**Kick-off: camera quadcopter for online sale**

Our customer is a brand that sells hobby toys through its own web shop. It wants a ready-to-fly camera quadcopter for beginners, flown in rooms and calm gardens. It is a low-priced product, so cost matters at every step. Plan for 50,000 a year. Processes and suppliers are open.

What it must do:

- Carry a 25 g camera that the owner can aim by hand from level to 40° down, with video on a phone.
- Hold its position outdoors when the sticks are released.
- Hover for 9 minutes on a charge. The supply is 7.4 V nominal, to suit the brand's chargers, with a mean draw of 45 W.
- Lift at least 1.5 times its own weight, so that a beginner can climb out of trouble.
- Weigh no more than 500 g and stay within a 520 mm square, with everything fitted.

What it must survive:

- A level drop of 0.25 m onto a hard floor.
- A slow bump into a wall at 0.4 m/s, without a blade touching the wall.
- Dry air up to 30 °C.

Parcels and returns:

- No item in the carton may stand higher than 100 mm. The owner may finish the set-up, but without tools for anything needed to fly.
- Most returns of such toys follow a broken blade or a broken landing gear. The owner must be able to change both, and the battery, without tools. It must be impossible to fit a blade to a rotor that turns the other way.
- The battery travels by parcel, so it must pass UN 38.3.

Please come back with a layout, the loads behind it, and an open list of whatever falls short.

The designer's answer:

## Loads from the brief

My mass budget is 380 g with everything fitted. Adding up the pieces gives a heavier estimate, about 400 g plus 39 g of blade guards, so I size the loads on 440 g.

- Hover: 0.44 × 9.81 = 4.3 N, or 1.08 N a rotor.
- Drop: 4.3 N × 0.25 m = 1.08 J, or 0.27 J at each of four legs.
- Wall: ½ × 0.44 × 0.4² = 0.035 J.

## Large slow rotors, and what follows from them

Ideal hover power is T^1.5 / √(2ρA) per rotor. At 380 g, four 200 mm rotors need 13 W and four 130 mm rotors need 20 W. If about 30 % of the battery's power reaches the air, that is 44 W against 67 W. The 45 W limit therefore asks for the 200 mm rotors.

| Choice | Taken | Alternative | Why it loses |
|---|---|---|---|
| Rotor | 200 mm | 130 mm | about 67 W in hover |
| Drive | one spur stage, 60:11 | rotor on the motor shaft | full speed takes 26 mN m; the motor peaks at 5.5 |
| Hull | two shells, arms included | centre body with four plugged-in arms | each joint must carry a rotor's lift and pass its wires |
| Landing gear | four clip-in legs | legs moulded on | the craft stands 126 mm high, over the carton's 100 |
| Blade guard | open rim on the outer side | closed ring | neighbouring discs are 12 mm apart; two rings with 11 mm of tip clearance need over 22 |

The rotor axes stand at (±106, ±106), so the discs sweep a 412 mm square. With guards fitted it is 456 mm.

## Torque at each rotor

All four drives share one design of motor, gears and carrier. A brushed 12 × 30 motor gives 3.6 mN m continuously and 5.5 in bursts. Through 5.45:1 at 90 % that is 18 and 27 mN m at the rotor.

- Hover at 380 g takes 13 mN m at 4,000 rpm. At 440 g it takes 13 × 440/380 = 15, within 18.
- Full speed, 5,700 rpm, takes an estimated 26 mN m for 1.9 N. The margin to 27 is thin.

One glass-filled carrier holds the motor and both 3 × 6 × 2.5 bearings, so a single moulding sets the 14.2 mm gear centres. The bearings' middles are 15.5 mm apart. Lift runs from propeller to spinner, shaft, clip, washer, lower bearing and carrier, then through two screws into the lower shell.

Rotor wash enters slots in the top of each arm, passes the bare motor can and leaves through the motor cap. At 380 g I estimate 3 W of loss and a 70 K rise in a hovering motor; at 440 g the loss grows about as the torque squared, to some 4 W and 90 K.

## A blade that fits only its own rotor

Drive hubs have two flats. One sense's propeller socket is 8.4 mm across with flats 5.6 apart, the other's 7.6 with flats 6.4. Neither hub enters the other's socket.

The spinner clamps the propeller and takes its lift, while the flats take the torque. An O-ring in the propeller's hub brakes it with an estimated 130 mN m, against 33 from a blade strike that stops the rotor in 1 ms. At the 6.5 mm radius that is 20 N for the fingers, on a smooth dome.

## Two large shells that still close

The shells join at 18 spigots. If one shell shrinks 0.15 % more than the other, the spigot at a rear pod, 207 mm from the nose, moves 0.31 mm. A round seat gives only 0.1. So one round seat in the nose locates the shell, and the other 17 are slots pointing at it, with 0.3 mm each way along and 0.1 across. With the nose's own 0.1 that takes up 0.4 mm.

## Legs, guards and camera

- **Legs.** At an estimated 19 N/mm, 0.27 J bends a leg by √(2 × 0.27 / 19,000) = 5.3 mm at about 100 N. I expect that to come close to nylon's yield. The camera at full tilt clears the floor by 14 mm.
- **Guards.** The rim stands at least 11 mm outside the tips. Each collar seats on a pod's taper under the motor cap's two screws, which keep 8 − 1.6 − 1.2 = 5.2 mm of their length in the bosses. Loose guards nest at 14 mm pitch on their way to assembly.
- **Camera.** An O-ring squeezed against the mount holds the tilt, and the ends of a slot stop it at 0° and 45°. The mount slides onto belly rails behind a spring catch, which the fitted battery blocks.

## Battery and wiring

Two 1,200 mAh cells and a 20 A protection module sit in a welded case that slides in from the tail onto a blade plug. A pinch on two side latches frees it. Peak current is about 16.5 A; the plugs between battery and main board are specified for 20 A.

Two 18 AWG leads feed the main board. Motor and light pairs run inside the arms to keyed plugs. Knots behind the walls take a pull on the aerial and the camera lead.

A blocked motor would draw 7.4 V / 0.7 ohm, or about 11 A, so the processor must limit each to 4 A. A motor transistor that fails short would run on until the battery is pulled, so one more transistor, of 5 milliohm, stands in the motors' common supply. It opens whenever the processor stops the motors or the power switch is off. It costs a part and, at most, 4 × 4 A × 0.005 ohm = 0.08 V. A satellite and compass module lies under the canopy. The inertial sensor sits on foam in its own box.

## Materials and processes at 50,000 a year

| Pieces | Material | Process |
|---|---|---|
| Shells, canopy, caps, deck, sensor box and lid, camera case and mount | ABS | injection moulded |
| Propellers, two hands | ABS | injection moulded, gated in the bore, which is then drilled |
| Battery case and lid | ABS V0 | injection moulded, welded |
| Lenses, top lights | PC | injection moulded |
| Legs, drive hubs | PA6 | injection moulded |
| Carriers | PA6-GF30 | injection moulded |
| Guards | PP | injection moulded |
| Main gears | acetal | injection moulded |
| Pinions | brass C360 | turned, hobbed |
| Rotor shafts | 23MnB4 | headed, rolled, hardened, ground |
| Spinners | aluminium 6061-T6 | turned, tapped |
| Label; sensor pad | PET; foam | die-cut |
| Circuit boards | FR4 | etched, reflowed |

This volume pays for moulds, and most pod parts come four to a craft. Moulding asks for even 1.1 mm shell walls, draft on bosses and ribs, and gates off any face that seats or slides. Motors, bearings, clips, O-rings, screws, cells, plugs, radio, satellite and camera modules are bought.

## Assembly and service

Everything builds up in the lower shell: lenses and light boards, switch and contact boards, the four drives, the deck, then the main board. The satellite lead is plugged in before the upper shell goes on. The 18 shell screws, then the caps and guards with their shared screws, go in from below. Propellers, legs, camera and battery come last and come off by hand. Guards need a screwdriver, yet the wall bump needs guards, so the works fit them; the carton is therefore over 456 mm square.

## Verdict on each target

- **50,000 a year:** the processes suit it, but capacity isn't shown: cavities and cycle times for 4 × 50,000 = 200,000 of most pod parts have to be worked out.
- **Low cost:** not costed; parts, moulds and assembly must be priced before release.
- **Camera, 25 g, level to 40° down:** range met, 45°; the O-ring's hold in flight is to be tested.
- **Phone video, position hold:** to be tested.
- **9 minutes:** missed on the heavier estimate: about 8.3 minutes without guards and 7.2 with them. At 380 g, using 75 % of the charge, it is just reached: 1.2 × 0.75 / 6 A = 0.15 h. Each cell needs 1.2 × 9 / 7.2 = 1.5 Ah, and more to carry its own added weight. The present case is full, so case and bay must grow with the cells.
- **7.4 V:** met, 2 × 3.7 V. The customer must say whether its chargers fit the pack's blade socket.
- **45 W:** missed at 440 g, with about 55 W; about 44 W at 380 g. Larger cells add to it. May the craft draw more, or will the customer pay for brushless motors? Those would have to save 10 of the 4 × 4 = 16 W that the present ones lose, which a data sheet must show first.
- **Lift of 1.5 times weight:** 4 × 1.9 / 4.3 = 1.8 by estimate, less on a half-spent pack; to be tested. At 500 g it is only 4 × 1.9 / 4.9 = 1.55, so the lift at low voltage has to be worked out with the larger cells.
- **500 g:** to be weighed with the larger cells; 380 g budgeted and 440 g at the heavier estimate. That leaves 60 g for what cells, case and bay add, of which the cells take at least 2 × 25 × 0.3 / 1.2 = 12.5 g.
- **520 mm square:** met, 456 mm.
- **Drop of 0.25 m:** to be tested, once the leg's stress at 100 N is worked out; if it exceeds nylon's yield, the leg must be thickened.
- **Wall at 0.4 m/s:** to be tested. A guard's outer corner is the soft spot, at an estimated 11 N before a blade strikes. The rim's free ends take only about 3 N upward; what a bump puts on them has to be worked out.
- **Dry air at 30 °C:** to be tested. At 440 g a hovering motor reaches about 30 + 90 = 120 °C; whether it, its wires and the ABS cap round it stand that must be checked. ABS softens near 100 °C, so the cap's own temperature has to be calculated, and its vents enlarged if need be. The motors want a pause between packs.
- **100 mm in the carton:** met. The craft without legs and camera is 73 mm high with its guards on.
- **Changes without tools:** blades, legs and battery need none by design; the grip on the smooth spinner is to be tested.
- **No blade on the wrong rotor:** met. Laid on the wrong hub, a propeller's top stands at 31.2 mm, past the shaft's end at 30, so the spinner finds no thread.
- **UN 38.3:** to be tested.

Not acceptable as it stands:

- Each drive may rock on its two screws at an estimated 67 to 82 Hz, inside the rotors' 67 to 95 Hz. First samples need listening to. A third screw in each carrier, off the line of the two, must lift this a fifth above full speed, to 1.2 × 95 = 114 Hz; its place has to be worked out.

Trade-off I accept:
- The seam may step by 0.3 mm at a rear pod.

Open points, not yet in the model that follows:

- Release waits for the costing, the stiffer drives and the larger cells with their case and bay.
- The customer's answer on power comes first, as it sets the cells.

design.py (build123d, millimetres) builds the pieces and their assembly, and ends with product, the parts list, where each made piece names the folder of its shop programs. Its other words: bodies: what moves as one, the first standing still; joins: how the copies of a body hold; joints: a tree, each at 0 in the pose drawn; holds_by: the pair that keeps a setting, or hand, or load; loose: taken away before the rest moves; flexible: thin and springy; stops: copies that meet at the end of a range; couples: gears, screws, belts and cables; cables: drawn only; order: each copy with the way it comes from, and how far; show: about six seconds of the product at work; yearly: how many are made in a year; spec: the ratings, loads, sizes and flows of such a product; drives: what moves each axis; tools: tool points with their payload; balances: it walks, flies, swims or balances. Part 1 of 3:

FILE: design.py
"""Toy camera quadcopter: two moulded shells, four geared rotors, a cased battery and a tilting camera."""

import math

from build123d import *


# ---- Airframe. Heights count from the seam between the shells; +y is forward.
SEAM = 90  # over the floor, on the legs
WALL = 1.1
DRAFT = 0.6
ROTOR = 106  # each rotor axis from both middle planes
ARM_ANGLE = 50
# Rows across the front right wing: waist side x, y; nose side x, y; height; depth
WING = [(51.5, 0, -22, 0, 13, 23), (52.5, 11, -19, 20, 13, 23), (55, 22, -8, 37, 13, 23), (59, 32, 11, 46, 13, 23),
        (65.5, 41, 30, 53, 12.5, 22.5), (74, 49, 46, 63, 11.5, 21), (83, 58.5, 58, 75, 10.5, 19.5), (92, 68.5, 67.5, 86.5, 10, 18),
        (100.5, 78.5, 76.5, 97.5, 9.5, 16.5), (108, 88.5, 86, 107, 9, 15), (113, 98, 95, 113, 8.5, 14)]
CREASE = 0.8  # the flat top of arms and waist stands this far over their flanks
# Half outlines in plan, from front to back
FUSELAGE = [(0, 65), (11, 63), (20, 57), (27, 46), (32, 30), (35, 5), (34, -20), (27, -42), (16, -58), (8, -66), (0, -68)]
TAIL = [(0, -34), (11, -38), (15, -50), (12, -64), (8, -74), (5, -78.5), (0, -80)]
FIN = [(0, -12), (7, -20), (10, -36), (9, -52), (4, -62), (0, -65)]
CHIN = [(0, 61.5), (10, 59.5), (18, 53.5), (23, 43), (22, 28), (13, 18), (0, 15)]
FIN_X = 24
CROWN_Y, ROOF = -5, 20  # the fuselage's flat top carries the canopy
CANOPY_H, CANOPY_SCALE = 13.5, 0.73
EYE = [(20, 3, 4.6), (7, 9, 10.6), (15, 30, 1.6)]  # corners of its floor, over the roof
SPINE_STEPS = [(-27, 15, 9.6), (-36, 12, 7.2), (-44, 9, 3.8)]  # y, width, floor
CHEVRON, CHEVRON_FLOOR = [(0, -7), (6, -18), (3, -18), (0, -12.5)], 11.8  # half of the V on the crown
CANOPY_SCREWS = [(0, 26), (0, -16)]
WAIST_RIBS = [(x, y) for x in (-50.2, 50.2) for y in (-3.5, 3.5)]
SHOULDER, BELLY = -23, -30
BELLY_W, BELLY_FRONT, BELLY_BACK, BELLY_BLEND = 47.6, 35.5, -44.5, 2.5
BAR_RIB_Y, BAR_RIB_H = -42, 0.6
FLOOR = BELLY + WALL

# ---- Along an arm: u runs inboard from the rotor axis, v toward the waist.
POD_D, POD_TOP, POD_BOTTOM, POD_LEAN = 40, 12, -18, 2.5
LOBE = [(5, 0), (8, 15), (47, 19.5), (60, 10), (60, 0)]
SCOOP, SCOOP_FLOOR = [(60, -1), (78, -8), (78, 5)], 10.2
INLETS, INLET_V, INLET_W = [(76.2, 10), (72.6, 7.4), (69, 4.8)], -1.4, 2.4  # u, length: the rotor's wash enters through the scoop's floor
OUTLET_R, OUTLET_W, OUTLET_TOP, OUTLET_STEP = 7.5, 3, -5.5, 35  # it runs down the arm and along the motor, and leaves by the cap
LENS_U, LENS_L, LENS_W, LENS_SEAT, LENS_SLOPE = 55.5, 44, 16, -13.5, 6
LENS_TAB, LENS_PITCH = 1, 52  # from the peg to the screw of lens and light board
TOP_LIGHT_U, TOP_LIGHT_L, TOP_LIGHT_W, TOP_LIGHT_SEAT = 53, 8, 3.4, 7.5
POD_SCREW_V = 15
RIB_U, RIB_T, WIRE_V = (25, 45), 1.1, 6  # cross ribs; the motor's wires lie in notches
CAP_D, CAP_BOSS_D, CAP_BOSS_H, CAP_BULGE_H, CAP_SEAT = 37, 17, 19, 17, 1.2
SOCKET_X, SOCKET_Y, SOCKET_D, SOCKET_H = 39.5, 40, 16, 13
# The leg's tenon is a cross: a bar, a solid arm inboard and a narrower prong outboard, so it enters one way only
LEG_TENON, LEG_CROSS, LEG_ARM_W, LEG_PLAY = 4, 11.2, 4, 0.2
LEG_PRONG_W, LEG_PRONG_T, LEG_PRONG_ROOT, LEG_BARB = 3, 1.9, 3, 0.8  # a pull of about 20 N draws the leg
LEG_W, LEG_FOOT_W, LEG_REACH, LEG_FLANGE = 9, 5, 27, 1.2
# Two ribs lead a landing from each socket into the arm's walls: a beam outboard of the leg's barb, and a tie through the socket to the screw's well
SOCKET_BEAM_L, SOCKET_BEAM_OUT, SOCKET_TIE_L, SOCKET_TIE_ANGLE = 40, 7.5, 28, 123

# ---- Screws for plastics, 2 mm
SCREW_D, PILOT_D, CLEAR_D, BOSS_D = 2, 1.6, 2.2, 4.6
WELL_D, WELL_BORE, WELL_SEAT = 6.6, 4.3, -2.6
SPIGOT_D, SPIGOT_H = 3.6, 1.2
SEAT_D, SEAT_LEAD = SPIGOT_D + 0.2, 0.2
# The shells shrink unequally. The round seat in the nose locates them; all other seats and screw holes are slots that point at it
SLOT_TRAVEL = 0.4
SLOT_WELL_BORE = 4.4  # a screw's head has as much room as its spigot

# ---- Rotor drive
MODULE, PINION_TEETH, GEAR_TEETH, SHIFT, BACKLASH = 0.4, 11, 60, 0.35, 0.05
CENTRES = MODULE * (PINION_TEETH + GEAR_TEETH) / 2
MOTOR_D, MOTOR_L, MOTOR_SHAFT_D, MOTOR_KNURL_D, MOTOR_TAB_R = 12, 30, 2, 2.04, 6.8
MOTOR_SCREW_D, MOTOR_SCREW_L, MOTOR_SCREW_PITCH = 1.6, 3, 9  # two M1.6 in the motor's face
PINION_Z, PINION_W = 2.5, 4.2
CARRIER_TOP, CARRIER_T, CARRIER_L, TUBE_D, SLEEVE_L = 0.5, 1.2, 18, 8.4, 4.2
MOTOR_Z = CARRIER_TOP - CARRIER_T
BEARING_D, BEARING_W, BALL_CIRCLE, BALL_D = 6, 2.5, 4.5, 0.8  # MR63ZZ, 3 x 6 x 2.5
WASHER_T, END_PLAY = 0.5, 0.25
SHAFT_D, JOURNAL_D, KNURL_D, KNURL_BORE = 3, 2.99, 3.1, 3.01  # the journal slips through the bearings
SHAFT_BOTTOM, SHAFT_TOP, KNURL_FROM, KNURL_TO, THREAD_FROM, THREAD_PITCH = -20, 30, 1.5, 21.5, 23.5, 0.5
COLLAR_D, FLANGE_D, FLANGE_Z = 4.2, 6, 0.8  # the collar rests on the upper inner ring; the spinner clamps propeller, hub and gear against the flange
NECK_D, NECK_FROM = SHAFT_D - 0.65 * THREAD_PITCH, THREAD_FROM - THREAD_PITCH  # the thread is rolled on this blank
CLIP_D, CLIP_T, GROOVE_W = 2.3, 0.6, 0.65  # DIN 6799 size 2.3
GROOVE_TOP = CARRIER_TOP - CARRIER_L - END_PLAY - WASHER_T
GEAR_Z, GEAR_HUB_D, GEAR_HUB_H, GEAR_RIM_Z, GEAR_W = KNURL_FROM, 6.4, 6, 1.5, 3
GEAR_GATE_R, GEAR_LUG_W, GEAR_GATES = 4.3, 1.4, (90, 210, 330)  # lugs on the hub carry the gates, clear of the drive hub's seat
DRIVE_Z, DRIVE_FLANGE_D, DRIVE_SOCKET = GEAR_Z + GEAR_HUB_H, 12, 6
DRIVES = {-1: (8.4, 5.6), 1: (7.6, 6.4)}  # diameter and flats for each sense: no propeller goes on a hub of the other

# ---- Propeller and spinner
PROP_Z, PROP_HUB_D, PROP_HUB_H, PROP_R = 15.5, 13, 10, 100
PROP_BORE = 3.2  # the gate lies in this bore and is drilled out, so the spinner's seat carries no stub
BLADE = [(4.5, 8.4), (10, 12), (16, 17), (22, 20.5), (29, 22), (39, 20.7), (52, 18.4), (67, 15.8), (83, 13), (PROP_R, 10)]  # radius, chord in plan
BLADE_ROOT_Z, BLADE_TIP_Z = 4.7, 7
BLADE_PITCH, BLADE_EDGE, CAMBER = 116, 0.95, 0.05  # 1.9 N for 26 mN m at 5700 rpm
BLADE_NOSE = 1  # the leading edge is rounded over this length; the trailing edge keeps the least wall that fills
SPINNER_D, SPINNER_H, SPINNER_DRILL, SPINNER_TAP = 13, 10.5, 7.5, 5.7
LOCK_BORE, LOCK_CORD, LOCK_GROOVE_W, LOCK_DEPTH = 6, 1.5, 1.9, 1.2  # an O-ring in the hub brakes the spinner with about 130 mN m

# ---- Battery, deck and boards
PACK_W, PACK_L, PACK_H, PACK_WALL, PACK_BACK, PACK_Z = 33.4, 73, 18.4, 1, -46.5, -28.1
PACK_Y, PACK_TOP = PACK_BACK + PACK_L / 2, PACK_Z + PACK_H
CELL_W, CELL_L, CELL_T, CELL_Y = 30, 60, 7.5, -3.8  # the case leaves 9 % for swelling
PLUG_W, PLUG_H, POLE_PITCH, PROTECTION_Y, CELL_TAB_X = 14, 7, 7, 29, 9
KEEPER_X, KEEPER_W, KEEPER_Y = 14.2, 3.6, PROTECTION_Y + 1.45  # a rib before each end of the protection module's board
BAY_W, BAY_MOUTH, MOUTH_W, LINTEL, JAMB_Y = 34, -38.5, 40.6, -7.8, -43
NOSE_CHAMFER, RUNNER_RAMP, LIP_L, LIP_RISE = 1.2, 7, 7, 2  # the pack finds its way from 1.9 too high or too low
LATCH_X, LATCH_T, LATCH_H, LATCH_ROOT, LATCH_END, LATCH_BARB = 20, 1.7, 10, -25, -60, 1.1  # an arm on each side of the pack
DECK_Z, DECK_FRONT, DECK_BACK, DECK_W, DECK_SCREW_X, DECK_SCREW_Y = PACK_TOP + 0.2, 32, -42, 46, 29, 25
POST_D, POST_H, RING_BORE, RING_CORD, RING_SQUEEZED = 6, 3, 4, 1, 0.8  # the main board floats between two O-rings on each post
CONTACT_W, CONTACT_H, CONTACT_T, CONTACT_Y, CONTACT_LEADS = 42, 18, 1.6, 30.6, [(-11, 6), (11, 6)]
PLUG_Z = PACK_Z + PACK_H / 2
MAIN_W, MAIN_L, MAIN_T, MAIN_PITCH = 55, 50, 1, 39
MAIN_Z = DECK_Z + WALL + POST_H + RING_SQUEEZED
MAIN_TOP = MAIN_Z + MAIN_T
MOTOR_PLUG_AT, MOTOR_PLUG_PITCH, MOTOR_PLUG_H = (23.3, 11.5), 2.54, 15.9  # Molex KK 254
LIGHT_PLUG_AT, GPS_PLUG_AT, SWITCH_PLUG_AT, SIGNAL_PITCH, SIGNAL_PLUG_H = (24, 3.4), (-10.2, -21.6), (11.2, -21.6), 1.25, 5.7  # Molex PicoBlade
SUPPLY_AT, SUPPLY_PITCH, SUPPLY_H, SUPPLY_MOUTH, SUPPLY_END = (0, 13), 5, 5.2, 13, 20  # XT30; mouth and end of the plug count from the pins
RADIO_AT, RIBBON_AT = (-9.4, -16), (1.2, -20)
BOX_W, BOX_WALL, BOX_FEET, BOX_H, BOX_CLIP_X, BOX_CLIP_W, RIBBON_W = 21, 1.1, 1.8, 9.2, 12.9, 5, 3.5
BOX_MOUTH, LID_PLUG = BOX_W - 2 * BOX_WALL, 1.6
SENSOR_W, SENSOR_T, LINER_W, LINER_T, LINER_CORNER = 16, 0.8, 14, 3, 2  # the board touches nothing but its foam and the ribbon
SENSOR_Z = BOX_FEET + BOX_WALL + LINER_T
LIGHT_L, LIGHT_W, LIGHT_T, LIGHT_LEADS = 58, 9, 0.8, [(19, -2), (19, 2)]
GPS_Y, GPS_SLOT_Y = 6, 0
SIDE_X, SIDE_Z, SIDE_W, SIDE_L, SIDE_T, SIDE_PEG_Y = 35.5, -17, 13, 42, 1.2, 18.5
SIDE_LEADS = [(4.7, y) for y in (-3.3, -1.1, 1.1, 3.3)]
SWITCH_Y, SWITCH_THROW, JACK_Y = 10, 2, -11
AERIAL_NOTCH, AERIAL_TIP = (-38, -57), (-28, -67, -20)

# ---- Camera
RAIL_X, RAIL_Y, RAIL_L, RAIL_H, RAIL_LIP = 9.5, -4, 16, 3.6, 2.2
SHOE_FRONT, SHOE_BACK, SHOE_T, SHOE_EAR = 7, -14.5, 2, 2.2
TONGUE_W, TONGUE_ROOT, TONGUE_GAP, CATCH_H = 8, 2, 1.2, 0.9
BUTTON_Y, BUTTON_D, BUTTON_H = -24.5, 10.4, 1.6
PIVOT_Y, PIVOT_Z, TILT = -4, -49, 45
LUG_T, LUG_W, PIVOT_D, FRICTION_GAP = 4, 8, 6, 1.2
CASE_R, CASE_NOSE, CASE_NOSE_H, CASE_HALF = 14.5, 30, 22, 16
CASE_SCREW, CASE_LEAD, MODULE_X, MODULE_T, MODULE_W, BARREL_D = (7.5, -7.6), (7, 6.5), 13, 5, 26, 10

# ---- Label and guards
LABEL_W, LABEL_T, LABEL_CORNER, LABEL_AT = 103, 0.1, 2, (1, -6)
GUARD_RIM = [(51, 99), (85, 81), (118, 34)]  # corners of one half
GUARD_ROOT, GUARD_FORK = (12, 16.6), (74, 42)
GUARD_RIM_Z, GUARD_RIM_H, GUARD_RIM_W = 20, 5, 4.6  # fitted, the rim stands in the blades' plane
GUARD_T, GUARD_WALL, GUARD_EAR, GUARD_DEPTH = 1.2, 1.8, 1.6, 14  # spokes of T section, as deep as the collar that seats on the pod
GUARD_RISE, GUARD_POST = 11, 32  # the spokes pass 12 under the blade tips and turn up outside them
GUARD_BARS = [(7.5, -5), (7, 2), (4, 7)]  # stem, outer and inner branch: width, height of the keel's outer end
GUARD_COLLAR_Z = POD_BOTTOM - CAP_SEAT - GUARD_EAR
GUARD_COLLAR_TOP = GUARD_COLLAR_Z + GUARD_DEPTH

CORNERS = {"front left": (-1, 1), "front right": (1, 1), "rear right": (1, -1), "rear left": (-1, -1)}
PROP_ANGLES = [3.5, 3, -7.5, -6.5]
SPINS = [-1, 1, -1, 1]  # +1 is anticlockwise from above


# ---- Places

def on_arms(u, v=0, z=0, turn=0):
    """The same place on each of the four arms, x pointing inboard."""
    c, s = math.cos(math.radians(ARM_ANGLE)), math.sin(math.radians(ARM_ANGLE))
    return [Location((x * ROTOR, y * ROTOR, 0), (0, 0, math.degrees(math.atan2(-y * s, -x * c)))) * Location((u, v * x * y, z), (0, 0, turn * x * y))
            for x, y in CORNERS.values()]


def fourfold(x, y, z=0, turn=0):
    """A place and its mirror images in both middle planes."""
    c, s = math.cos(math.radians(turn)), math.sin(math.radians(turn))
    return [Location((a * x, b * y, z), (0, 0, math.degrees(math.atan2(b * s, a * c)))) for a, b in CORNERS.values()]


NOSE_SCREW = Location((0, 54), (0, 0, 90))
# Shell screws, x toward the nearest wall: places, width of the rib to that wall, top of the pilot hole
SHELL_SCREWS = [(fourfold(47, 28.5, turn=-20), 0.9, 10), (on_arms(62, -12.6, turn=-90), 3.4, 5.5), (on_arms(39, 14.6, turn=90), 3.4, 4.5),
                (on_arms(-15.2, turn=180), 3.4, 7.5), ([NOSE_SCREW], 0, 10), ([Location((0, -70), (0, 0, -90))], 0, 10)]
SCREW_PLACES = [place for places, _, _ in SHELL_SCREWS for place in places]
SLOT_PLACES = [Plane(place.position, x_dir=NOSE_SCREW.position - place.position).location for place in SCREW_PLACES if place is not NOSE_SCREW]
POD_SCREWS = on_arms(0, POD_SCREW_V, turn=90) + on_arms(0, -POD_SCREW_V, turn=-90)
LEG_PLACES = fourfold(SOCKET_X, SOCKET_Y, BELLY, ARM_ANGLE)
BOARD_POSTS = fourfold(MAIN_PITCH / 2, MAIN_PITCH / 2)
DECK_SCREWS = fourfold(DECK_SCREW_X, DECK_SCREW_Y)
MOTOR_SCREWS = [(0, way * MOTOR_SCREW_PITCH / 2) for way in (-1, 1)]
MOTOR_PLUGS, LIGHT_PLUGS = fourfold(*MOTOR_PLUG_AT, turn=90), fourfold(*LIGHT_PLUG_AT, turn=90)


# ---- Shapes that the mouldings are built from

def tan(angle):
    return math.tan(math.radians(angle))


def polygon(corners, radius=0):
    with BuildSketch() as sketch:
        Polygon(*corners, align=None)
        if radius:
            fillet(sketch.vertices(), radius)
    face = sketch.face()
    return face if face.normal_at().Z > 0 else -face


def oblong(length, width, radius=0, at=(0, 0)):
    return polygon([(at[0] + a * length / 2, at[1] + b * width / 2) for a, b in ((-1, -1), (1, -1), (1, 1), (-1, 1))], radius)


def stadium(length, width):
    with BuildSketch() as sketch:
        SlotOverall(length, width)
    return sketch.face()


def drawn(face, root, tip, draft=DRAFT, grow=0):
    """A drafted prism between two heights. It has the face's size, plus grow, at its tip and widens toward its root."""
    wire, spread = face.outer_wire(), abs(tip - root) * math.tan(math.radians(draft))
    ends = [(wire.offset_2d(more, kind=Kind.INTERSECTION) if abs(more) > 1e-6 else wire).moved(Pos(0, 0, z)) for more, z in ((grow + spread, root), (grow, tip))]
    return Solid.make_loft(ends, ruled=True) if draft else Solid.extrude(Face(ends[0]), (0, 0, tip - root))


def pin(d, root, tip, draft=DRAFT, lead=0):
    """A boss, or the core pin of a hole: d at its tip, widening toward its root. lead chamfers the tip; a negative one flares the root."""
    r, way = d / 2, math.copysign(1, tip - root)
    wide = r + abs(tip - root) * math.tan(math.radians(draft))
    foot = [(wide - lead, root), (wide, root - way * lead)] if lead < 0 else [(wide, root)]
    head = [(r, tip - way * lead), (r - lead, tip)] if lead > 0 else [(r, tip)]
    return turned([(0, root), *foot, *head, (0, tip)])


def pilot(mouth, bottom):
    """The hole for a screw that cuts its own thread, with a lead-in."""
    return pin(PILOT_D - 2 * (abs(bottom - mouth) - 2.5) * math.tan(math.radians(DRAFT)), mouth, bottom, lead=-0.2)


def turned(profile):
    """A solid of revolution about z from (radius, z) corners."""
    return Solid.revolve(Plane.XZ * polygon(profile), 360, Axis.Z)


def drum(d, depth, edge, lean, wall=0):
    """A cup's outside, or with wall its inside: d across at z = 0, leaning in toward its rounded end at z = depth."""
    way, slope = math.copysign(1, depth), math.tan(math.radians(lean))
    r, end = d / 2 - wall, depth - way * wall
    with BuildPart() as cup:
        with BuildSketch(Plane.XZ) as section:
            Polygon((0, -2 * way), (r + 2 * slope, -2 * way), (r - slope * abs(end), end), (0, end), align=None)
            fillet(section.vertices().sort_by_distance((r, end, 0))[0], edge - wall)
        revolve()
    return cup.solid()


def normals(points, closed):
    """For each point of a line in plan, the way to its right."""
    n = len(points)
    ways = [points[(k + 1) % n if closed else min(k + 1, n - 1)] - points[k - 1 if closed else max(k - 1, 0)] for k in range(n)]
    return [Vector(way.Y, -way.X).normalized() for way in ways]


def dome(half, peak, height, start, stop, wall=0):
    """A blister over a symmetric outline. It shrinks toward y = peak like a sphere between the latitudes start and stop, and reaches a little past z = 0."""
    ring = [Vector(p) for p in half] + [Vector(-x, y) for x, y in half[-2:0:-1]]
    ring = [p + n * 1.3 * wall for p, n in zip(ring, normals(ring, True))]
    top, rise = Vector(0, peak), height - math.copysign(wall, height)
    sin, cos = (lambda a: math.sin(math.radians(a))), (lambda a: math.cos(math.radians(a)))
    first, levels = start - (6 if wall else 3), []
    for k in range(7):
        latitude = first + (stop - first) * k / 6
        lift = Vector(0, 0, rise * (sin(latitude) - sin(start)) / (sin(stop) - sin(start)))
        levels.append(Wire([Edge.make_spline([top + (p - top) * (cos(latitude) / cos(start)) + lift for p in ring], periodic=True)]))
    return Solid.make_loft(levels)


def wing(side, wall):
    """The two right arms and the waist between them as one loft, above the seam (side 1) or below it (side -1)."""
    rows = [(a, -b, c, -d, high, deep) for a, b, c, d, high, deep in WING[:0:-1]] + WING
    waist, nose = [Vector(row[:2]) for row in rows], [Vector(row[2:4]) for row in rows]
    sections = []
    for k, (a, to_a, b, to_b) in enumerate(zip(waist, normals(waist, False), nose, normals(nose, False))):
        from_a, from_b = (-to_a, to_b) if 0 < k < len(rows) - 1 else ((b - a).normalized(), (a - b).normalized())
        if side > 0:
            h = rows[k][4]
            low = h - CREASE
            flank = [(-0.2, -2), (0.3, 3 - 0.2 * wall), (2.5 - 0.2 * wall, low - 1.4 - 0.75 * wall), (8.4 - 0.7 * wall, low - wall), (9.2 - 0.4 * wall, h - wall)]
        else:
            h = rows[k][5]
            flank = [(-0.2, -2), ((h - 4) / 10, h - 4), ((h - wall) / 10, h - wall), (h / 10 + 4 - wall, h - wall)]
        p, q = ([edge + way * (inset + wall) + Vector(0, 0, side * z) for inset, z in flank] for edge, way in ((a, from_a), (b, from_b)))
        top = p[3:] + q[:2:-1]
        sections.append(Wire([Edge.make_line(p[0], p[1]), Edge.make_bezier(*p[1:4]), *[Edge.make_line(*ends) for ends in zip(top, top[1:])],
                              Edge.make_bezier(*q[3:0:-1]), Edge.make_line(q[1], q[0]), Edge.make_line(q[0], p[0])]))
    return Solid.make_loft(sections).split(Plane.YZ)


def skin(side, wall=0):
    """The outside of the upper (side 1) or lower (side -1) shell, or with wall the room inside it."""
    upper = side > 0
    with BuildPart() as pod:
        add(drum(POD_D, POD_TOP, 6, 3, wall) if upper else drum(POD_D, POD_BOTTOM, 1.5, POD_LEAN, wall))
        add(drawn(polygon(LOBE, 3), -2 * side, side * ((6 if upper else 8) - wall), 6, -wall - (0.6 if upper else 0.8)))
        if not upper:
            with Locations((CENTRES, 0)):
                add(pin(CAP_BOSS_D + 3 - 2 * wall, -10, POD_BOTTOM + wall, 2.5))
    front_pod = pod.part.moved(on_arms(0)[1])
    with BuildPart() as body:
        add(wing(side, wall))
        add([front_pod, front_pod.mirror(Plane.XZ)])
        with Locations((FIN_X, 0)):
            add(dome(FIN, -38, 17.5, 12, 80, wall) if upper else dome(FIN, -38, -6.5, 12, 45, wall))
        add(body.part.mirror(Plane.YZ))
        if upper:
            add([dome(FUSELAGE, CROWN_Y, ROOF, 10, 42, wall), dome(TAIL, -56, 17, 12, 80, wall)])
        else:
            add([dome(FUSELAGE, CROWN_Y, -5, 10, 25, wall), dome(TAIL, -56, -7.5, 12, 40, wall), dome(CHIN, 36, -21, 12, 65, wall)])
            with BuildPart() as belly:
                add(drawn(oblong(BELLY_W, BELLY_FRONT - BELLY_BACK, 3, (0, (BELLY_FRONT + BELLY_BACK) / 2)), -2, BELLY + wall, 3, -wall))
                fillet(belly.faces().sort_by(Axis.Z)[0].edges(), BELLY_BLEND - wall)
            with Locations(*LEG_PLACES):
                add(pin(SOCKET_D - 2 * wall, 12, wall, 2, 0.6 if wall else 1))
            # A bar ties the rear leg sockets to the belly, a short link each front one
            add(drawn(oblong(2 * SOCKET_X, 10, 0, (0, -SOCKET_Y)), -12, BELLY + wall, 2, -wall))
            add([drawn(oblong(22, 7, 0, (-11, 0)), -12, BELLY + wall, 2, -wall).moved(place) for place in fourfold(SOCKET_X, SOCKET_Y, 0, 28)[:2]])
        split(bisect_by=Plane.XY.offset(-0.2 * side * bool(wall)), keep=Keep.TOP if upper else Keep.BOTTOM)
    return body.part


def teeth(count, shift):
    """The outline of a 20 degree involute spur gear, one tooth on +x."""
    pitch, pressure = MODULE * count / 2, math.radians(20)
    base, tip, root = pitch * math.cos(pressure), pitch + MODULE * (1 + shift), pitch + MODULE * (shift - 1.25)
    half = (MODULE * (math.pi / 2 + 2 * shift * math.tan(pressure)) - BACKLASH) / (2 * pitch) + math.tan(pressure) - pressure
    low = max(base, root)

    def flank(k, side, r):
        roll = math.acos(min(base / r, 1))
        angle = 2 * math.pi * k / count + side * (half - math.tan(roll) + roll)
        return r * math.cos(angle), r * math.sin(angle)

    with BuildSketch() as sketch:
        with BuildLine():
            for k in range(count):
                for side in (-1, 1):
                    Spline(*[flank(k, side, low + (tip - low) * f) for f in (0, 0.2, 0.55, 1)])
                    if root < low:
                        Line(flank(k, side, root), flank(k, side, low))
                Line(flank(k, -1, tip), flank(k, 1, tip))
                Line(flank(k, 1, root), flank(k + 1, -1, root))
        make_face()
    return sketch.face()


# ---- Shells and covers

def make_upper_shell():
    with BuildPart() as shell:
        add(skin(1))
        with Locations(*WAIST_RIBS):
            add(drawn(oblong(2.4, 2, 0.6), 0, 5.5, 8))
        with BuildPart(mode=Mode.SUBTRACT):
            add(skin(1, WALL))
            with Locations(*SCREW_PLACES):
                add(pin(BOSS_D, ROOF, -1), mode=Mode.SUBTRACT)
            add([drawn(oblong(11, min(rib, 2.6), 0, (5.5, 0)), ROOF, 1).moved(place) for places, rib, _ in SHELL_SCREWS if rib for place in places], mode=Mode.SUBTRACT)
            with Locations(*on_arms(TOP_LIGHT_U)):
                add(drawn(stadium(TOP_LIGHT_L, TOP_LIGHT_W), ROOF, TOP_LIGHT_SEAT, grow=WALL), mode=Mode.SUBTRACT)
            add(scoops(WALL), mode=Mode.SUBTRACT)
            with Locations(*[place for u in RIB_U for place in on_arms(u)]):
                add(drawn(oblong(RIB_T, 44), ROOF, 3), mode=Mode.SUBTRACT)
            with Locations(*CANOPY_SCREWS):
                add(pin(WELL_D, ROOF + 1, ROOF + WELL_SEAT), mode=Mode.SUBTRACT)
        add(scoops(0), mode=Mode.SUBTRACT)
        add([drawn(stadium(length, INLET_W), SCOOP_FLOOR + 0.1, SCOOP_FLOOR - 2 * WALL, 0).moved(place) for u, length in INLETS for place in on_arms(u, INLET_V, turn=90)],
            mode=Mode.SUBTRACT)
        with Locations(*on_arms(LENS_U - LENS_L / 2)):  # holds down the outer end of lens and light board
            add(drawn(oblong(4, 1.2), 9.2, LENS_SEAT + LENS_TAB + LIGHT_T + 0.2))
        with Locations(*SCREW_PLACES):
            add(pin(SPIGOT_D, 0, -SPIGOT_H, 0, 0.2))
        add([pilot(-SPIGOT_H, top).moved(place) for places, _, top in SHELL_SCREWS for place in places], mode=Mode.SUBTRACT)
        with Locations(*on_arms(0, z=POD_TOP)):
            Cylinder(DRIVE_FLANGE_D / 2 + 0.6, 4 * WALL, mode=Mode.SUBTRACT)
        with Locations(*on_arms(TOP_LIGHT_U)):
            add(drawn(stadium(TOP_LIGHT_L, TOP_LIGHT_W), ROOF, 0, 0), mode=Mode.SUBTRACT)
        with Locations(*[(x, y, ROOF) for x, y in CANOPY_SCREWS]):
            add(spigot_seat(), mode=Mode.SUBTRACT)
        with Locations((0, GPS_SLOT_Y)):  # the satellite module's plug passes here
            add(drawn(stadium(11, 4), ROOF + 1, ROOF - 3, 0), mode=Mode.SUBTRACT)
    return shell.part


def scoops(wall):
    """The triangular dents on the arms, or with wall their backs."""
    return [drawn(polygon([(u, v * x * y) for u, v in SCOOP], 1), POD_TOP + 3, SCOOP_FLOOR - wall, 10, wall).moved(place)
            for (x, y), place in zip(CORNERS.values(), on_arms(0))]


def spigot_seat():
    """The recess for a boss's spigot, with the screw's hole under it."""
    r = SEAT_D / 2
    return turned([(0, 0), (r + SEAT_LEAD, 0), (r, -SEAT_LEAD), (r, -SPIGOT_H), (CLEAR_D / 2, -SPIGOT_H), (CLEAR_D / 2, -4), (0, -4)])


def spigot_slot():
    """Lead-in, recess and screw's hole as slots along x, over the well for the screw's head. The flanks guide the spigot."""
    with BuildPart() as slot:
        for width, depth, taper in ((SEAT_D + 2 * SEAT_LEAD, -SEAT_LEAD, 45), (SEAT_D, -SPIGOT_H, 0), (CLEAR_D, WELL_SEAT, 0)):
            with BuildSketch():
                SlotCenterToCenter(SLOT_TRAVEL, width)
            extrude(amount=depth, taper=taper)
        add(pin(SLOT_WELL_BORE, BELLY, WELL_SEAT))
    return slot.part


def bay_mouth():
    """The opening under the tail that the battery slides through."""
    return drawn(oblong(MOUTH_W, 13, 0, (0, BAY_MOUTH - 6.5)), BELLY - 1, LINTEL)


def aerial_notch():
    return drawn(oblong(1.4, 5), 0, -1.4, 5).moved(Location(AERIAL_NOTCH, 30))


def wire_rib():
    with BuildPart() as rib:
        add(drawn(oblong(RIB_T + 0.4, 44), BELLY, -5.5))
        with GridLocations(0, 2 * WIRE_V, 1, 2):
            add(drawn(oblong(4, 1.8), -3, -8.8, 3), mode=Mode.SUBTRACT)
    return rib.part


def rail_windows():
    """Openings in the belly through which the mould forms the rails' lips."""
    return [drawn(oblong(RAIL_LIP, RAIL_L, 0, (x * (RAIL_X - RAIL_LIP / 2), RAIL_Y)), FLOOR, BELLY - SHOE_T - 0.2, 0) for x in (-1, 1)]


def leg_cross(length, width, grow):
    """The three bars of a leg's hole, or of the walls round it."""
    arm = length / 2
    bars = [oblong(LEG_TENON, width), oblong(arm, LEG_ARM_W, 0, (-arm / 2, 0)), oblong(arm, LEG_PRONG_W, 0, (arm / 2, 0))]
    return [drawn(bar, 0, SOCKET_H, grow=grow) for bar in bars]


def make_lower_shell():
    lens_ends = [LENS_U + way * LENS_PITCH / 2 for way in (-1, 1)]
    with BuildPart() as shell:
        add(skin(-1))
        with Locations(*WAIST_RIBS):
            add(drawn(oblong(2.4, 2, 0.6), 0, -8, 5.5))
        with BuildPart(mode=Mode.SUBTRACT):
            add(skin(-1, WALL))
            with Locations(*SCREW_PLACES):
                add(pin(WELL_D, BELLY, 1), mode=Mode.SUBTRACT)
            add([drawn(oblong(9, rib, 0, (6.9, 0)), BELLY, -3.5).moved(place) for places, rib, _ in SHELL_SCREWS if rib for place in places], mode=Mode.SUBTRACT)
            with Locations(*POD_SCREWS):  # one boss takes the carrier's screw from above and the cap's from below
                add([pin(BOSS_D, BELLY, MOTOR_Z), drawn(oblong(5, 2.6, 0, (4, 0)), BELLY, MOTOR_Z - 1)], mode=Mode.SUBTRACT)
            with Locations(*on_arms(LENS_U)):
                add([drawn(stadium(LENS_L, LENS_W), BELLY, LENS_SEAT, grow=WALL + 0.1), drawn(stadium(LENS_PITCH + BOSS_D, BOSS_D), BELLY, LENS_SEAT)], mode=Mode.SUBTRACT)
            with Locations(*on_arms(LENS_U + 1, LENS_W / 2 + 2.5)):  # joins the lens's pocket to the arm's wall
                add(drawn(oblong(LENS_L - 6, 7), BELLY, LENS_SEAT - 0.5), mode=Mode.SUBTRACT)
            with Locations(*on_arms(RIB_U[0])):
                add(wire_rib(), mode=Mode.SUBTRACT)
            with Locations(*LEG_PLACES):
                add(leg_cross(SOCKET_D - 3.6, SOCKET_D - 3.6, 1.2), mode=Mode.SUBTRACT)
                add(drawn(oblong(RIB_T, SOCKET_BEAM_L, 0, (SOCKET_BEAM_OUT, 0)), 0, LENS_SEAT - BELLY), mode=Mode.SUBTRACT)
            with Locations(*fourfold(SOCKET_X, SOCKET_Y, BELLY, SOCKET_TIE_ANGLE)):
                add(drawn(oblong(SOCKET_TIE_L, RIB_T), 0, SOCKET_H), mode=Mode.SUBTRACT)
            with Locations(*DECK_SCREWS):
                add(pin(BOSS_D, BELLY, DECK_Z), mode=Mode.SUBTRACT)
            with Locations((SIDE_X, 0), (SIDE_X, SIDE_PEG_Y), (SIDE_X, -SIDE_PEG_Y)):
                add(pin(BOSS_D, BELLY, SIDE_Z), mode=Mode.SUBTRACT)
            add(drawn(oblong(7.5, 2 * SIDE_PEG_Y, 0, (SIDE_X, 0)), BELLY, SHOULDER + 1.7), mode=Mode.SUBTRACT)
            add(drawn(oblong(BELLY_W, 12, 0, (0, SHOE_FRONT + 3.5)), BELLY, PACK_Z - 0.1), mode=Mode.SUBTRACT)  # leads the melt from the gate to the walls
            # Ramped runners, flared guides and the jambs that the battery latches behind; slots for the contact board
            with BuildPart(mode=Mode.SUBTRACT):
                with Locations((-13, -7), (13, -7)):
                    add(drawn(oblong(1.2, 62), BELLY, PACK_Z))
                split(bisect_by=Plane((0, BAY_MOUTH + 1, FLOOR), z_dir=(0, PACK_Z - FLOOR, -RUNNER_RAMP)))
            x = BAY_W / 2 - 0.1
            guide = drawn(polygon([(x, 24), (x, -28), (x + 2, -35), (x + 3, -35), (x + 1, -28), (x + 1, 24)]), BELLY, PACK_Z + 3)
            jamb = drawn(oblong(2.4, 8, 0, (MOUTH_W / 2 + 0.3, JAMB_Y - 4)), BELLY, PACK_TOP)
            add([guide, jamb, guide.mirror(Plane.YZ), jamb.mirror(Plane.YZ)], mode=Mode.SUBTRACT)
            with Locations((0, CONTACT_Y - CONTACT_T / 2)):
                add([drawn(oblong(7.5, CONTACT_T + 2.4, 0, (x * (CONTACT_W / 2 + 1), 0)), BELLY, DECK_Z - 3) for x in (-1, 1)], mode=Mode.SUBTRACT)
        with Locations((0, CONTACT_Y - CONTACT_T / 2)):
            add(drawn(oblong(CONTACT_W + 0.6, CONTACT_T + 0.3), DECK_Z, PLUG_Z - CONTACT_H / 2), mode=Mode.SUBTRACT)
        with Locations(NOSE_SCREW):
            add([pin(WELL_BORE, BELLY, WELL_SEAT), spigot_seat()], mode=Mode.SUBTRACT)
        with Locations(*SLOT_PLACES):
            add(spigot_slot(), mode=Mode.SUBTRACT)
        # Pod floors: ways for the bearing tube and the motor, and four pegs that centre the cap
        with Locations(*POD_SCREWS):
            add([pilot(MOTOR_Z, MOTOR_Z - 8), pilot(POD_BOTTOM, POD_BOTTOM + 8)], mode=Mode.SUBTRACT)
        with Locations(*on_arms(0, z=POD_BOTTOM)):
            Cylinder(TUBE_D / 2 + 0.1, 4 * WALL, mode=Mode.SUBTRACT)
            with Locations((CENTRES, 0)):
                Cylinder(MOTOR_D / 2 + 2.1, 4 * WALL, mode=Mode.SUBTRACT)
            with PolarLocations(CAP_D / 2 - WALL - 1.4, 4, 45):
                add(pin(2, 0, -1.2, 0, 0.3))
        with Locations(*on_arms(LENS_U)):
            add(drawn(stadium(LENS_L, LENS_W), BELLY, LENS_SEAT, grow=0.1), mode=Mode.SUBTRACT)
        with Locations(*on_arms(lens_ends[0], z=LENS_SEAT), (SIDE_X, SIDE_PEG_Y, SIDE_Z), (SIDE_X, -SIDE_PEG_Y, SIDE_Z)):
            add(pin(SCREW_D, 0, 2.8, 0, 0.3))
        holes = [pilot(LENS_SEAT, LENS_SEAT - 7).moved(place) for place in on_arms(lens_ends[1])]
        holes += [pilot(DECK_Z, SHOULDER + 2).moved(place) for place in DECK_SCREWS]
        add([*holes, pilot(SIDE_Z, SHOULDER - 0.5).moved(Pos(SIDE_X, 0)), aerial_notch(), bay_mouth()], mode=Mode.SUBTRACT)
        with Locations(*LEG_PLACES):  # cross-shaped holes for the legs
            add(leg_cross(LEG_CROSS, LEG_W, LEG_PLAY / 2 - 0.04), mode=Mode.SUBTRACT)
        with BuildSketch(Plane.YZ):  # lead-in on the floor's edge
            Polygon((BAY_MOUTH, FLOOR - 0.5), (BAY_MOUTH + 0.9, FLOOR), (BAY_MOUTH, FLOOR), align=None)
        extrude(amount=BAY_W / 2, both=True, mode=Mode.SUBTRACT)
        # Ribs on the rear bar, on either side of the battery's
        add([drawn(oblong(length, width, 0.4, (x, BAR_RIB_Y)), BELLY, BELLY - BAR_RIB_H, 10) for x, length, width in ((-23, 1.2, 4.5), (26, 9, 1.2))])
        with BuildSketch(Plane.XY.offset(SHOULDER - 1)):  # windows for the switch and the camera's socket
            with Locations((SIDE_X, SWITCH_Y)):
                RectangleRounded(3.6, 6, 0.6)
            with Locations((SIDE_X, JACK_Y)):
                RectangleRounded(5.3, 8.7, 0.3)
        extrude(amount=3, mode=Mode.SUBTRACT)
        # Camera slide: two rails, a stop, and a tongue whose catch springs down behind the shoe. A fitted battery blocks the tongue.
        with Locations(*[(x * (RAIL_X - RAIL_LIP / 2 + 0.75), RAIL_Y) for x in (-1, 1)]):
            add(drawn(oblong(RAIL_LIP + 1.5, RAIL_L), BELLY, BELLY - RAIL_H, 0))
        add(rail_windows(), mode=Mode.SUBTRACT)
        add(drawn(oblong(8, 2.4, 0.5, (0, SHOE_FRONT + 1.3)), BELLY, BELLY - RAIL_H))
        with BuildSketch(Plane.XY.offset(BELLY)):
            for gap, mode in ((TONGUE_GAP, Mode.ADD), (0, Mode.SUBTRACT)):
                with Locations((0, BUTTON_Y)):
                    Rectangle(TONGUE_W + 2 * gap, TONGUE_ROOT - BUTTON_Y, align=(Align.CENTER, Align.MIN), mode=mode)
                    Circle(BUTTON_D / 2 + gap, mode=mode)
        extrude(amount=WALL, mode=Mode.SUBTRACT)
        with BuildSketch(Plane.YZ):
            Polygon(*[(SHOE_BACK - 0.2 - back, BELLY - high) for back, high in ((0, 0), (0, CATCH_H), (1, CATCH_H), (4.5, 0))], align=None)
        extrude(amount=TONGUE_W / 2 - 0.5, both=True)
        with Locations((0, BUTTON_Y, BELLY)):
            add(pin(4, 0, -BUTTON_H, 58))
    return shell.part


def make_canopy():
    outline = [(x * CANOPY_SCALE, CROWN_Y + (y - CROWN_Y) * CANOPY_SCALE) for x, y in FUSELAGE]

    def dents(wall):
        eye = drawn(polygon([corner[:2] for corner in EYE], 0.8), CANOPY_H + 2, -1, 2, wall - 0.4)
        a, b, c = (Vector(corner) for corner in EYE)
        up = (c - a).cross(b - a).normalized()
        eye = eye.split(Plane(a - up * wall, z_dir=up))
        chevron = drawn(polygon(CHEVRON + [(-x, y) for x, y in CHEVRON[-2:0:-1]]), CANOPY_H + 1, CHEVRON_FLOOR - wall, 10, wall)
        return [eye, eye.mirror(Plane.YZ), chevron] + [pin(d + 2 * wall, CANOPY_H + 2, z - wall, 10).moved(Pos(0, y)) for y, d, z in SPINE_STEPS]

    with BuildPart() as canopy:
        add(dome(outline, CROWN_Y, CANOPY_H, 20, 82))
        split(bisect_by=Plane.XY)
        with BuildPart(mode=Mode.SUBTRACT):
            add(dome(outline, CROWN_Y, CANOPY_H, 20, 82, WALL + 0.1))
            add(dents(WALL), mode=Mode.SUBTRACT)
            with Locations(*CANOPY_SCREWS):
                add(pin(BOSS_D, CANOPY_H, -2), mode=Mode.SUBTRACT)
        add(dents(0), mode=Mode.SUBTRACT)
        with Locations(*CANOPY_SCREWS):
            add(pin(SPIGOT_D, 0, -SPIGOT_H, 0, 0.2))
            add(pilot(-SPIGOT_H, 8.6), mode=Mode.SUBTRACT)
    return canopy.part


def make_label():
    with BuildPart() as label:
        with BuildSketch() as film:
            RegularPolygon(LABEL_W / 2, 8, major_radius=False, rotation=22.5)
            fillet(film.vertices(), LABEL_CORNER)
        extrude(amount=LABEL_T)
    return label.part


def air_outlets():
    """Five slots in the side of the motor's bulge."""
    slot = drawn(oblong(4, OUTLET_W, 0, (OUTLET_R + 2, 0)), -CAP_BULGE_H - 1, OUTLET_TOP, 1.5, -0.2)
    return [slot.moved(Location((CENTRES, 0), n * OUTLET_STEP)) for n in range(-2, 3)]


def make_motor_cap():
    def body(wall):
        with BuildPart() as bowl:
            add(drum(CAP_D, -11, 10, 6, wall))
            add(drum(CAP_BOSS_D + 1, -CAP_BOSS_H, 1.8, 1.5, wall))
            with Locations((CENTRES, 0)):
                add(drum(CAP_BOSS_D + 1.6, -CAP_BULGE_H, 1.8, 1, wall))
            for way in (-1, 1):  # open pockets for the screws and the guard's ears
                add(drawn(oblong(6, 12, 2.9, (0, way * (POD_SCREW_V + 3))), -CAP_BOSS_H, -CAP_SEAT + (CAP_SEAT + 3) * bool(wall), 1, wall), mode=Mode.SUBTRACT)
        return bowl.part

    with BuildPart() as cap:
        add(body(0))
        split(bisect_by=Plane.XY, keep=Keep.BOTTOM)
        add(body(WALL), mode=Mode.SUBTRACT)
        add(air_outlets(), mode=Mode.SUBTRACT)
        with Locations((0, -POD_SCREW_V), (0, POD_SCREW_V)):
            Cylinder(CLEAR_D / 2, 4 * CAP_SEAT, mode=Mode.SUBTRACT)
        with BuildSketch(Plane.XY.offset(-CAP_BOSS_H)):  # vents
            Circle(5.8)
            Circle(4.4, mode=Mode.SUBTRACT)
            Rectangle(14, 1.4, mode=Mode.SUBTRACT)
            Rectangle(1.4, 14, mode=Mode.SUBTRACT)
            with PolarLocations(2.2, 4, 45):
                Circle(0.8)
        extrude(amount=WALL, mode=Mode.SUBTRACT)
    return cap.part


def make_lens():
    def cup(wall):
        with BuildPart() as body:
            add(drawn(stadium(LENS_L, LENS_W), LENS_TAB + bool(wall), -13, grow=-0.15 - wall))
            split(bisect_by=Plane((0, 0, wall - 8), z_dir=(math.tan(math.radians(LENS_SLOPE)), 0, 1)))
            fillet(body.faces().sort_by(Axis.Z)[0].edges(), 2.5 - wall)
        return body.part

    with BuildPart() as lens:
        add(cup(0))
        add(drawn(stadium(LENS_PITCH + 5.6, 5.6), 0, LENS_TAB, 0))
        add(cup(LENS_TAB), mode=Mode.SUBTRACT)
        with GridLocations(LENS_PITCH, 0, 2, 1):
            Cylinder(CLEAR_D / 2, 4 * LENS_TAB, mode=Mode.SUBTRACT)
    return lens.part


def make_top_light():
    with BuildPart() as light:
        with BuildSketch():
            SlotOverall(TOP_LIGHT_L - 0.2, TOP_LIGHT_W - 0.2)
        extrude(amount=3.4)
        chamfer(light.faces().sort_by(Axis.Z)[-1].edges(), 0.4)
        with BuildSketch():
            SlotOverall(TOP_LIGHT_L + 2, TOP_LIGHT_W + 2)
        extrude(amount=-1.2)
    return light.part


def leg_outline(inset):
    """The leg from the side, or with inset the pocket between its flanges. It tapers with the bending moment, so that all of it springs in a landing."""
    drop, x, r, k = SEAM + BELLY, LEG_REACH, LEG_CROSS / 2, inset
    with BuildSketch() as outline:
        with BuildLine():
            top = [(2.2 * k - r, -1.5 - 0.3 * k), (2.2 * k - r, -1.2 * k), (r - 0.2 * k, -1.2 * k)]
            foot = [(x - k, 5 - drop), (x + 6 - 5.4 * k, 2.2 - drop + k / 4), (x + 6 - 5.4 * k, 1.2 * k - drop), (x - 5 + k, 1.2 * k - drop)]
            Polyline(*top)
            ThreePointArc(top[-1], (x - 8 - k, -25 - k / 3), foot[0])
            Polyline(*foot)
            ThreePointArc(foot[-1], (x - 13.5 + k, -28 + k / 3), top[0])
        make_face()
    return outline.face()


def make_leg():
    r, bar, top = LEG_CROSS / 2, LEG_TENON / 2, SOCKET_H
    slim, taper = LEG_W / 2 * tan(DRAFT), (LEG_W - LEG_FOOT_W) / 2 / (SEAM + BELLY - 2)
    tenon = polygon([(x * a, y) for x in (1, -1) for a, y in ((bar, -1), (bar, top - 0.8), (bar - 0.5, top))[::x]])
    with BuildPart() as leg:
        for way in (-1, 1):
            add(drawn(leg_outline(0), 0, way * LEG_W / 2, grow=-slim))
            add(drawn(leg_outline(LEG_FLANGE), way * LEG_W / 2, way * LEG_FLANGE / 2), mode=Mode.SUBTRACT)
            add(drawn(tenon, 0, way * LEG_W / 2, grow=-slim))
        for way in (-1, 1):  # thinner toward the foot, and a lead-in on the tenon
            split(bisect_by=Plane((0, -2, way * LEG_W / 2), z_dir=(0, taper, -way)))
            split(bisect_by=Plane((0, top - 0.8, way * LEG_W / 2), z_dir=(0, -0.6, -way)))
        with BuildSketch():  # solid arm
            Polygon((-r, -1), (0, -1), (0, top), (0.6 - r, top), (-r, top - 1), align=None)
        extrude(amount=LEG_ARM_W / 2, both=True)
        with BuildSketch() as prong:  # its barb has a back of 60 degrees, which a hand can pull over
            back, inner = top + LEG_BARB / tan(60), r - LEG_PRONG_T
            Polygon((0, -1), (r, -1), (r, top), (r + LEG_BARB, back), (r + LEG_BARB, back + 0.3), (r - 0.3, top + 3), (inner + 0.5, top + 3), (inner, top),
                    (inner, LEG_PRONG_ROOT), (0, LEG_PRONG_ROOT), align=None)
            fillet(prong.vertices().sort_by_distance((inner, LEG_PRONG_ROOT, 0))[0], 0.8)
        extrude(amount=LEG_PRONG_W / 2, both=True)
        add([drawn(oblong(1.4, top - 1.6, 0.5, (0, top / 2 - 0.8)), way * LEG_W / 2, way * 0.8) for way in (-1, 1)], mode=Mode.SUBTRACT)  # cores out the bar
    return leg.part


def pod_radius(z):
    return POD_D / 2 + z * tan(POD_LEAN)


def guard_plan():
    """The inner face of the rim in plan, its end bars carried on past the collar."""
    end, corner, nose = (Vector(p) for p in GUARD_RIM)
    half = [(p.X, p.Y) for p in (end + (end - corner) * 3, corner, nose)]
    return polygon(half + [(x, -y) for x, y in half[::-1]])


def guard_slope(top, out):
    """All within the slope of the posts, where that stands so far outside the rim's inner face at the height top."""
    return drawn(guard_plan(), top, GUARD_COLLAR_Z, GUARD_POST, out - (top - GUARD_COLLAR_Z) * tan(GUARD_POST))


def guard_bowl(sunk):
    """The room over the spokes, sunk so far into them: a shallow cone under the blades, then a steep wall up to the rim."""
    r, top, far = POD_D / 2 + GUARD_WALL, GUARD_COLLAR_TOP - sunk, 2 * PROP_R
    with BuildPart() as bowl:
        add(turned([(0, top), (r, top), (far, top + (far - r) * tan(GUARD_RISE)), (far, 40), (0, 40)]))
        add(guard_slope(GUARD_RIM_Z + GUARD_T, 1.2 * sunk), mode=Mode.INTERSECT)
    return bowl.part

def guard_spoke():
    """A stem and its two branches: a flat bar with a keel under it."""
    ends = [Vector(*place, keel) for place, (_, keel) in zip((GUARD_FORK, *GUARD_RIM[1:]), GUARD_BARS)]
    keels, flats = [], []
    for a, b, (width, _), past in zip((Vector(*GUARD_ROOT, GUARD_COLLAR_Z), ends[0], ends[0]), ends, GUARD_BARS, (0.6, 6, 6)):
        way = (b - a).normalized()
        a, b, across = a - way * 0.6, b + way * past, Vector(-way.Y, way.X).normalized()
        section = [a + across * side * (GUARD_T / 2 + h * tan(DRAFT)) + Vector(0, 0, h) for side, h in ((-1, 0), (1, 0), (1, 40), (-1, 40))]
        keels.append(Solid.extrude(Face(Wire.make_polygon(section)), b - a))
        middle = Location(((a + b).X / 2, (a + b).Y / 2), math.degrees(math.atan2(way.Y, way.X)))
        flats.append(drawn(stadium(math.hypot((b - a).X, (b - a).Y) + width - GUARD_T, width), GUARD_COLLAR_Z, 30, 0).moved(middle))
    with BuildPart() as spoke:
        add(flats)
        add(guard_bowl(GUARD_T), mode=Mode.INTERSECT)
        add(keels)
        add(guard_bowl(0), mode=Mode.SUBTRACT)
        add(guard_slope(GUARD_RIM_Z + 0.3, GUARD_RIM_W - 0.3), mode=Mode.INTERSECT)
        add(pin(2 * pod_radius(GUARD_COLLAR_Z) + 1, 0, GUARD_COLLAR_Z, POD_LEAN), mode=Mode.SUBTRACT)
    return spoke.part


def make_guard():
    low, top, brim = GUARD_COLLAR_Z, GUARD_COLLAR_TOP, GUARD_RIM_Z + GUARD_RIM_H
    spoke = guard_spoke()
    with BuildPart() as guard:
        add(drawn(guard_plan(), GUARD_RIM_Z, brim, grow=GUARD_T))  # the rim is an angle
        with BuildSketch(Plane.XY.offset(GUARD_RIM_Z)):
            offset(guard_plan(), amount=GUARD_RIM_W)
        extrude(amount=GUARD_T)
        add(drawn(guard_plan(), brim, GUARD_RIM_Z), mode=Mode.SUBTRACT)
        split(bisect_by=Plane((GUARD_RIM[0][0], 0, GUARD_RIM_Z), z_dir=(1, 0, -tan(2))))
        add([spoke, spoke.mirror(Plane.XZ)])
        for x, y in GUARD_RIM[1:]:  # the guards stack on these pins and on their collars
            with Locations((x + 0.8, y + 0.6), (x + 0.8, -y - 0.6)):
                add(pin(1.8, GUARD_RIM_Z, brim - GUARD_DEPTH))
        with BuildPart():  # the collar sits on the pod's taper and takes the bending
            add(turned([(pod_radius(z) + out, z) for out, z in ((0, low), (GUARD_WALL, low), (GUARD_WALL, top), (0, top))]))
            split(bisect_by=Plane((-6, 0, low), z_dir=(1, 0, -tan(3))))
        with BuildSketch(Plane.XY.offset(low)):  # ears under the cap's screws draw it up
            for way in (-1, 1):
                with Locations((0, way * (POD_SCREW_V + 1.3))):
                    RectangleRounded(5.6, 7.4, 2)
                with Locations((0, way * POD_SCREW_V)):
                    Circle(CLEAR_D / 2, mode=Mode.SUBTRACT)
        extrude(amount=GUARD_EAR)
    return guard.part


# ---- Rotor

def blade_section(along, spin):
    """Trailing edge, control point and leading edge of the camber line, and the thickness, from the root (0) to the tip (1) of the blade on +x."""
    r, chord, _ = Edge.make_spline([Vector(row) for row in BLADE]) @ along
    rise = chord * BLADE_PITCH / (2 * math.pi * math.hypot(r, 36))  # the twist eases off toward the hub
    z = BLADE_ROOT_Z + (BLADE_TIP_Z - BLADE_ROOT_Z) * (r / PROP_R) ** 2
    line = [Vector(r, spin * chord * f, z + rise * f + arch) for f, arch in ((-0.5, 0), (0.1, 2 * CAMBER * chord), (0.5, 0))]
    return line, 1.1 + 2.2 * math.exp(-r / 20)


def blade(spin):
    sections, edge = [], Vector(0, 0, BLADE_EDGE / 2)
    for k in range(25):
        (tail, middle, nose), thick = blade_section(k / 24, spin)
        bulge, ahead = Vector(0, 0, thick) - edge, (nose - middle).normalized() * BLADE_NOSE
        upper, lower = nose - ahead + edge, nose - ahead - edge
        sections.append(Wire([Edge.make_bezier(tail + edge, middle + bulge, upper), Edge.make_bezier(upper, upper + ahead * 4 / 3, lower + ahead * 4 / 3, lower),
                              Edge.make_bezier(lower, middle - bulge, tail - edge), Edge.make_line(tail - edge, tail + edge)]))
    return Solid.make_loft(sections)


def drive_section(spin, play):
    d, flats = DRIVES[spin]
    with BuildSketch() as section:
        Circle(d / 2 - play)
        Rectangle(2 * d, flats - 2 * play, mode=Mode.INTERSECT)
    return section.face()


def make_propeller(spin):
    r, waist = PROP_HUB_D / 2, BLADE_ROOT_Z
    with BuildPart() as propeller:
        with PolarLocations(0, 2):
            add(blade(spin))
        with GridLocations(2 * PROP_R, BLADE[-1][1] + 0.4, 2, 2):  # blunt the corners of the tips
            Box(2.2, 2.2, 4 * PROP_HUB_H, rotation=(0, 0, 45), mode=Mode.SUBTRACT)
        add(turned([(0, 0), (r - 0.15, 0), (r, waist), (r - 0.15, PROP_HUB_H), (0, PROP_HUB_H)]))
        add(drawn(drive_section(spin, 0), 0, DRIVE_SOCKET), mode=Mode.SUBTRACT)
        with BuildSketch(Plane.XY.offset(PROP_HUB_H)):  # groove for the spinner's ring
            Circle(LOCK_BORE / 2 + LOCK_GROOVE_W)
            Circle(LOCK_BORE / 2, mode=Mode.SUBTRACT)
        extrude(amount=-LOCK_DEPTH, mode=Mode.SUBTRACT)
        Cylinder(PROP_BORE / 2, 2 * PROP_HUB_H, mode=Mode.SUBTRACT)
    return propeller.part


def make_propeller_cw():
    return make_propeller(-1)


def make_propeller_ccw():
    return make_propeller(1)


def spinner():
    r = SPINNER_D / 2
    with BuildPart() as nut:
        with BuildSketch(Plane.XZ):
            with BuildLine():
                Polyline((0, SPINNER_H), (0, 0), (r - 0.3, 0), (r, 0.3), (r, SPINNER_H - r))
                RadiusArc((r, SPINNER_H - r), (0, SPINNER_H), -r)
            make_face()
        revolve()
        core = (SHAFT_D - THREAD_PITCH) / 2  # M3
        add(turned([(0, 0), (SHAFT_D / 2 + 0.2, 0), (SHAFT_D / 2, 0.2), (SHAFT_D / 2, SPINNER_TAP), (core, SPINNER_TAP), (core, SPINNER_DRILL),
                    (0, SPINNER_DRILL + core * math.tan(math.radians(31)))]), mode=Mode.SUBTRACT)
    return nut.part


def make_left_spinner():
    """The clockwise rotors have left-hand threads, so that a spinner's inertia tightens it at the start; the O-ring under it is its lock."""
    return spinner()


def make_right_spinner():
    return spinner()


def drive_hub(spin):
    seat = PROP_Z - DRIVE_Z
    with BuildPart() as hub:
        add([pin(GEAR_HUB_D, seat - 1, 0), pin(DRIVE_FLANGE_D, seat, seat - 1.5, 0)])
        add(drawn(drive_section(spin, 0.08), seat, seat + DRIVE_SOCKET - 0.3))
        chamfer(hub.faces().sort_by(Axis.Z)[-1].edges(), 0.3)
        add([pin(KNURL_BORE, 0, seat + DRIVE_SOCKET, 0), pin(KNURL_D + 0.4, 0, seat, 1, 0.3)], mode=Mode.SUBTRACT)  # grips the knurl above the flange
    return hub.part


def make_drive_hub():
    return drive_hub(-1)


def make_drive_hub_ccw():
    return drive_hub(1)


def make_main_gear():
    with BuildPart() as gear:
        extrude(teeth(GEAR_TEETH, -SHIFT).moved(Pos(0, 0, GEAR_RIM_Z)), amount=GEAR_W, dir=(0, 0, 1))
        for face, web in ((GEAR_RIM_Z, GEAR_RIM_Z + 0.9), (GEAR_RIM_Z + GEAR_W, GEAR_RIM_Z + GEAR_W - 0.9)):
            add(pin(20, face, web, 5), mode=Mode.SUBTRACT)
        middle = GEAR_RIM_Z + GEAR_W / 2
        add([pin(GEAR_HUB_D, middle, 0, 0), pin(GEAR_HUB_D, middle, GEAR_HUB_H, 0)])
        lug = drawn(stadium(GEAR_GATE_R + GEAR_LUG_W, GEAR_LUG_W), middle, GEAR_HUB_H).moved(Pos(GEAR_GATE_R / 2, 0))
        add([lug.rotate(Axis.Z, angle) for angle in GEAR_GATES])
        with PolarLocations(6.6, 6):
            Cylinder(1.9, 2 * GEAR_HUB_H, mode=Mode.SUBTRACT)
        add(pin(KNURL_BORE, 0, GEAR_HUB_H, 0, -0.3), mode=Mode.SUBTRACT)
    return gear.part


def make_pinion():
    with BuildPart() as pinion:
        extrude(teeth(PINION_TEETH, SHIFT), amount=PINION_W, dir=(0, 0, 1))
        add(pin(MOTOR_SHAFT_D, 0, PINION_W, 0, -0.2), mode=Mode.SUBTRACT)
    return pinion.part


def rotor_shaft():
    j, k, t, g, neck, collar = JOURNAL_D / 2, KNURL_D / 2, SHAFT_D / 2, CLIP_D / 2, NECK_D / 2, COLLAR_D / 2
    with BuildPart() as shaft:
        with BuildSketch(Plane.XZ):
            Polygon((0, SHAFT_BOTTOM), (j - 0.3, SHAFT_BOTTOM), (j, SHAFT_BOTTOM + 0.3), (j, GROOVE_TOP - GROOVE_W), (g, GROOVE_TOP - GROOVE_W), (g, GROOVE_TOP),
                    (j, GROOVE_TOP), (j, CARRIER_TOP), (collar, CARRIER_TOP), (collar, FLANGE_Z), (FLANGE_D / 2, FLANGE_Z), (FLANGE_D / 2, KNURL_FROM), (k, KNURL_FROM),
                    (k, NECK_FROM - 0.4), (neck, NECK_FROM), (neck, THREAD_FROM), (t, THREAD_FROM), (t, SHAFT_TOP - 0.3), (t - 0.3, SHAFT_TOP), (0, SHAFT_TOP), align=None)
        revolve()
    return shaft.part


def make_left_shaft():
    return rotor_shaft()


def make_right_shaft():
    return rotor_shaft()
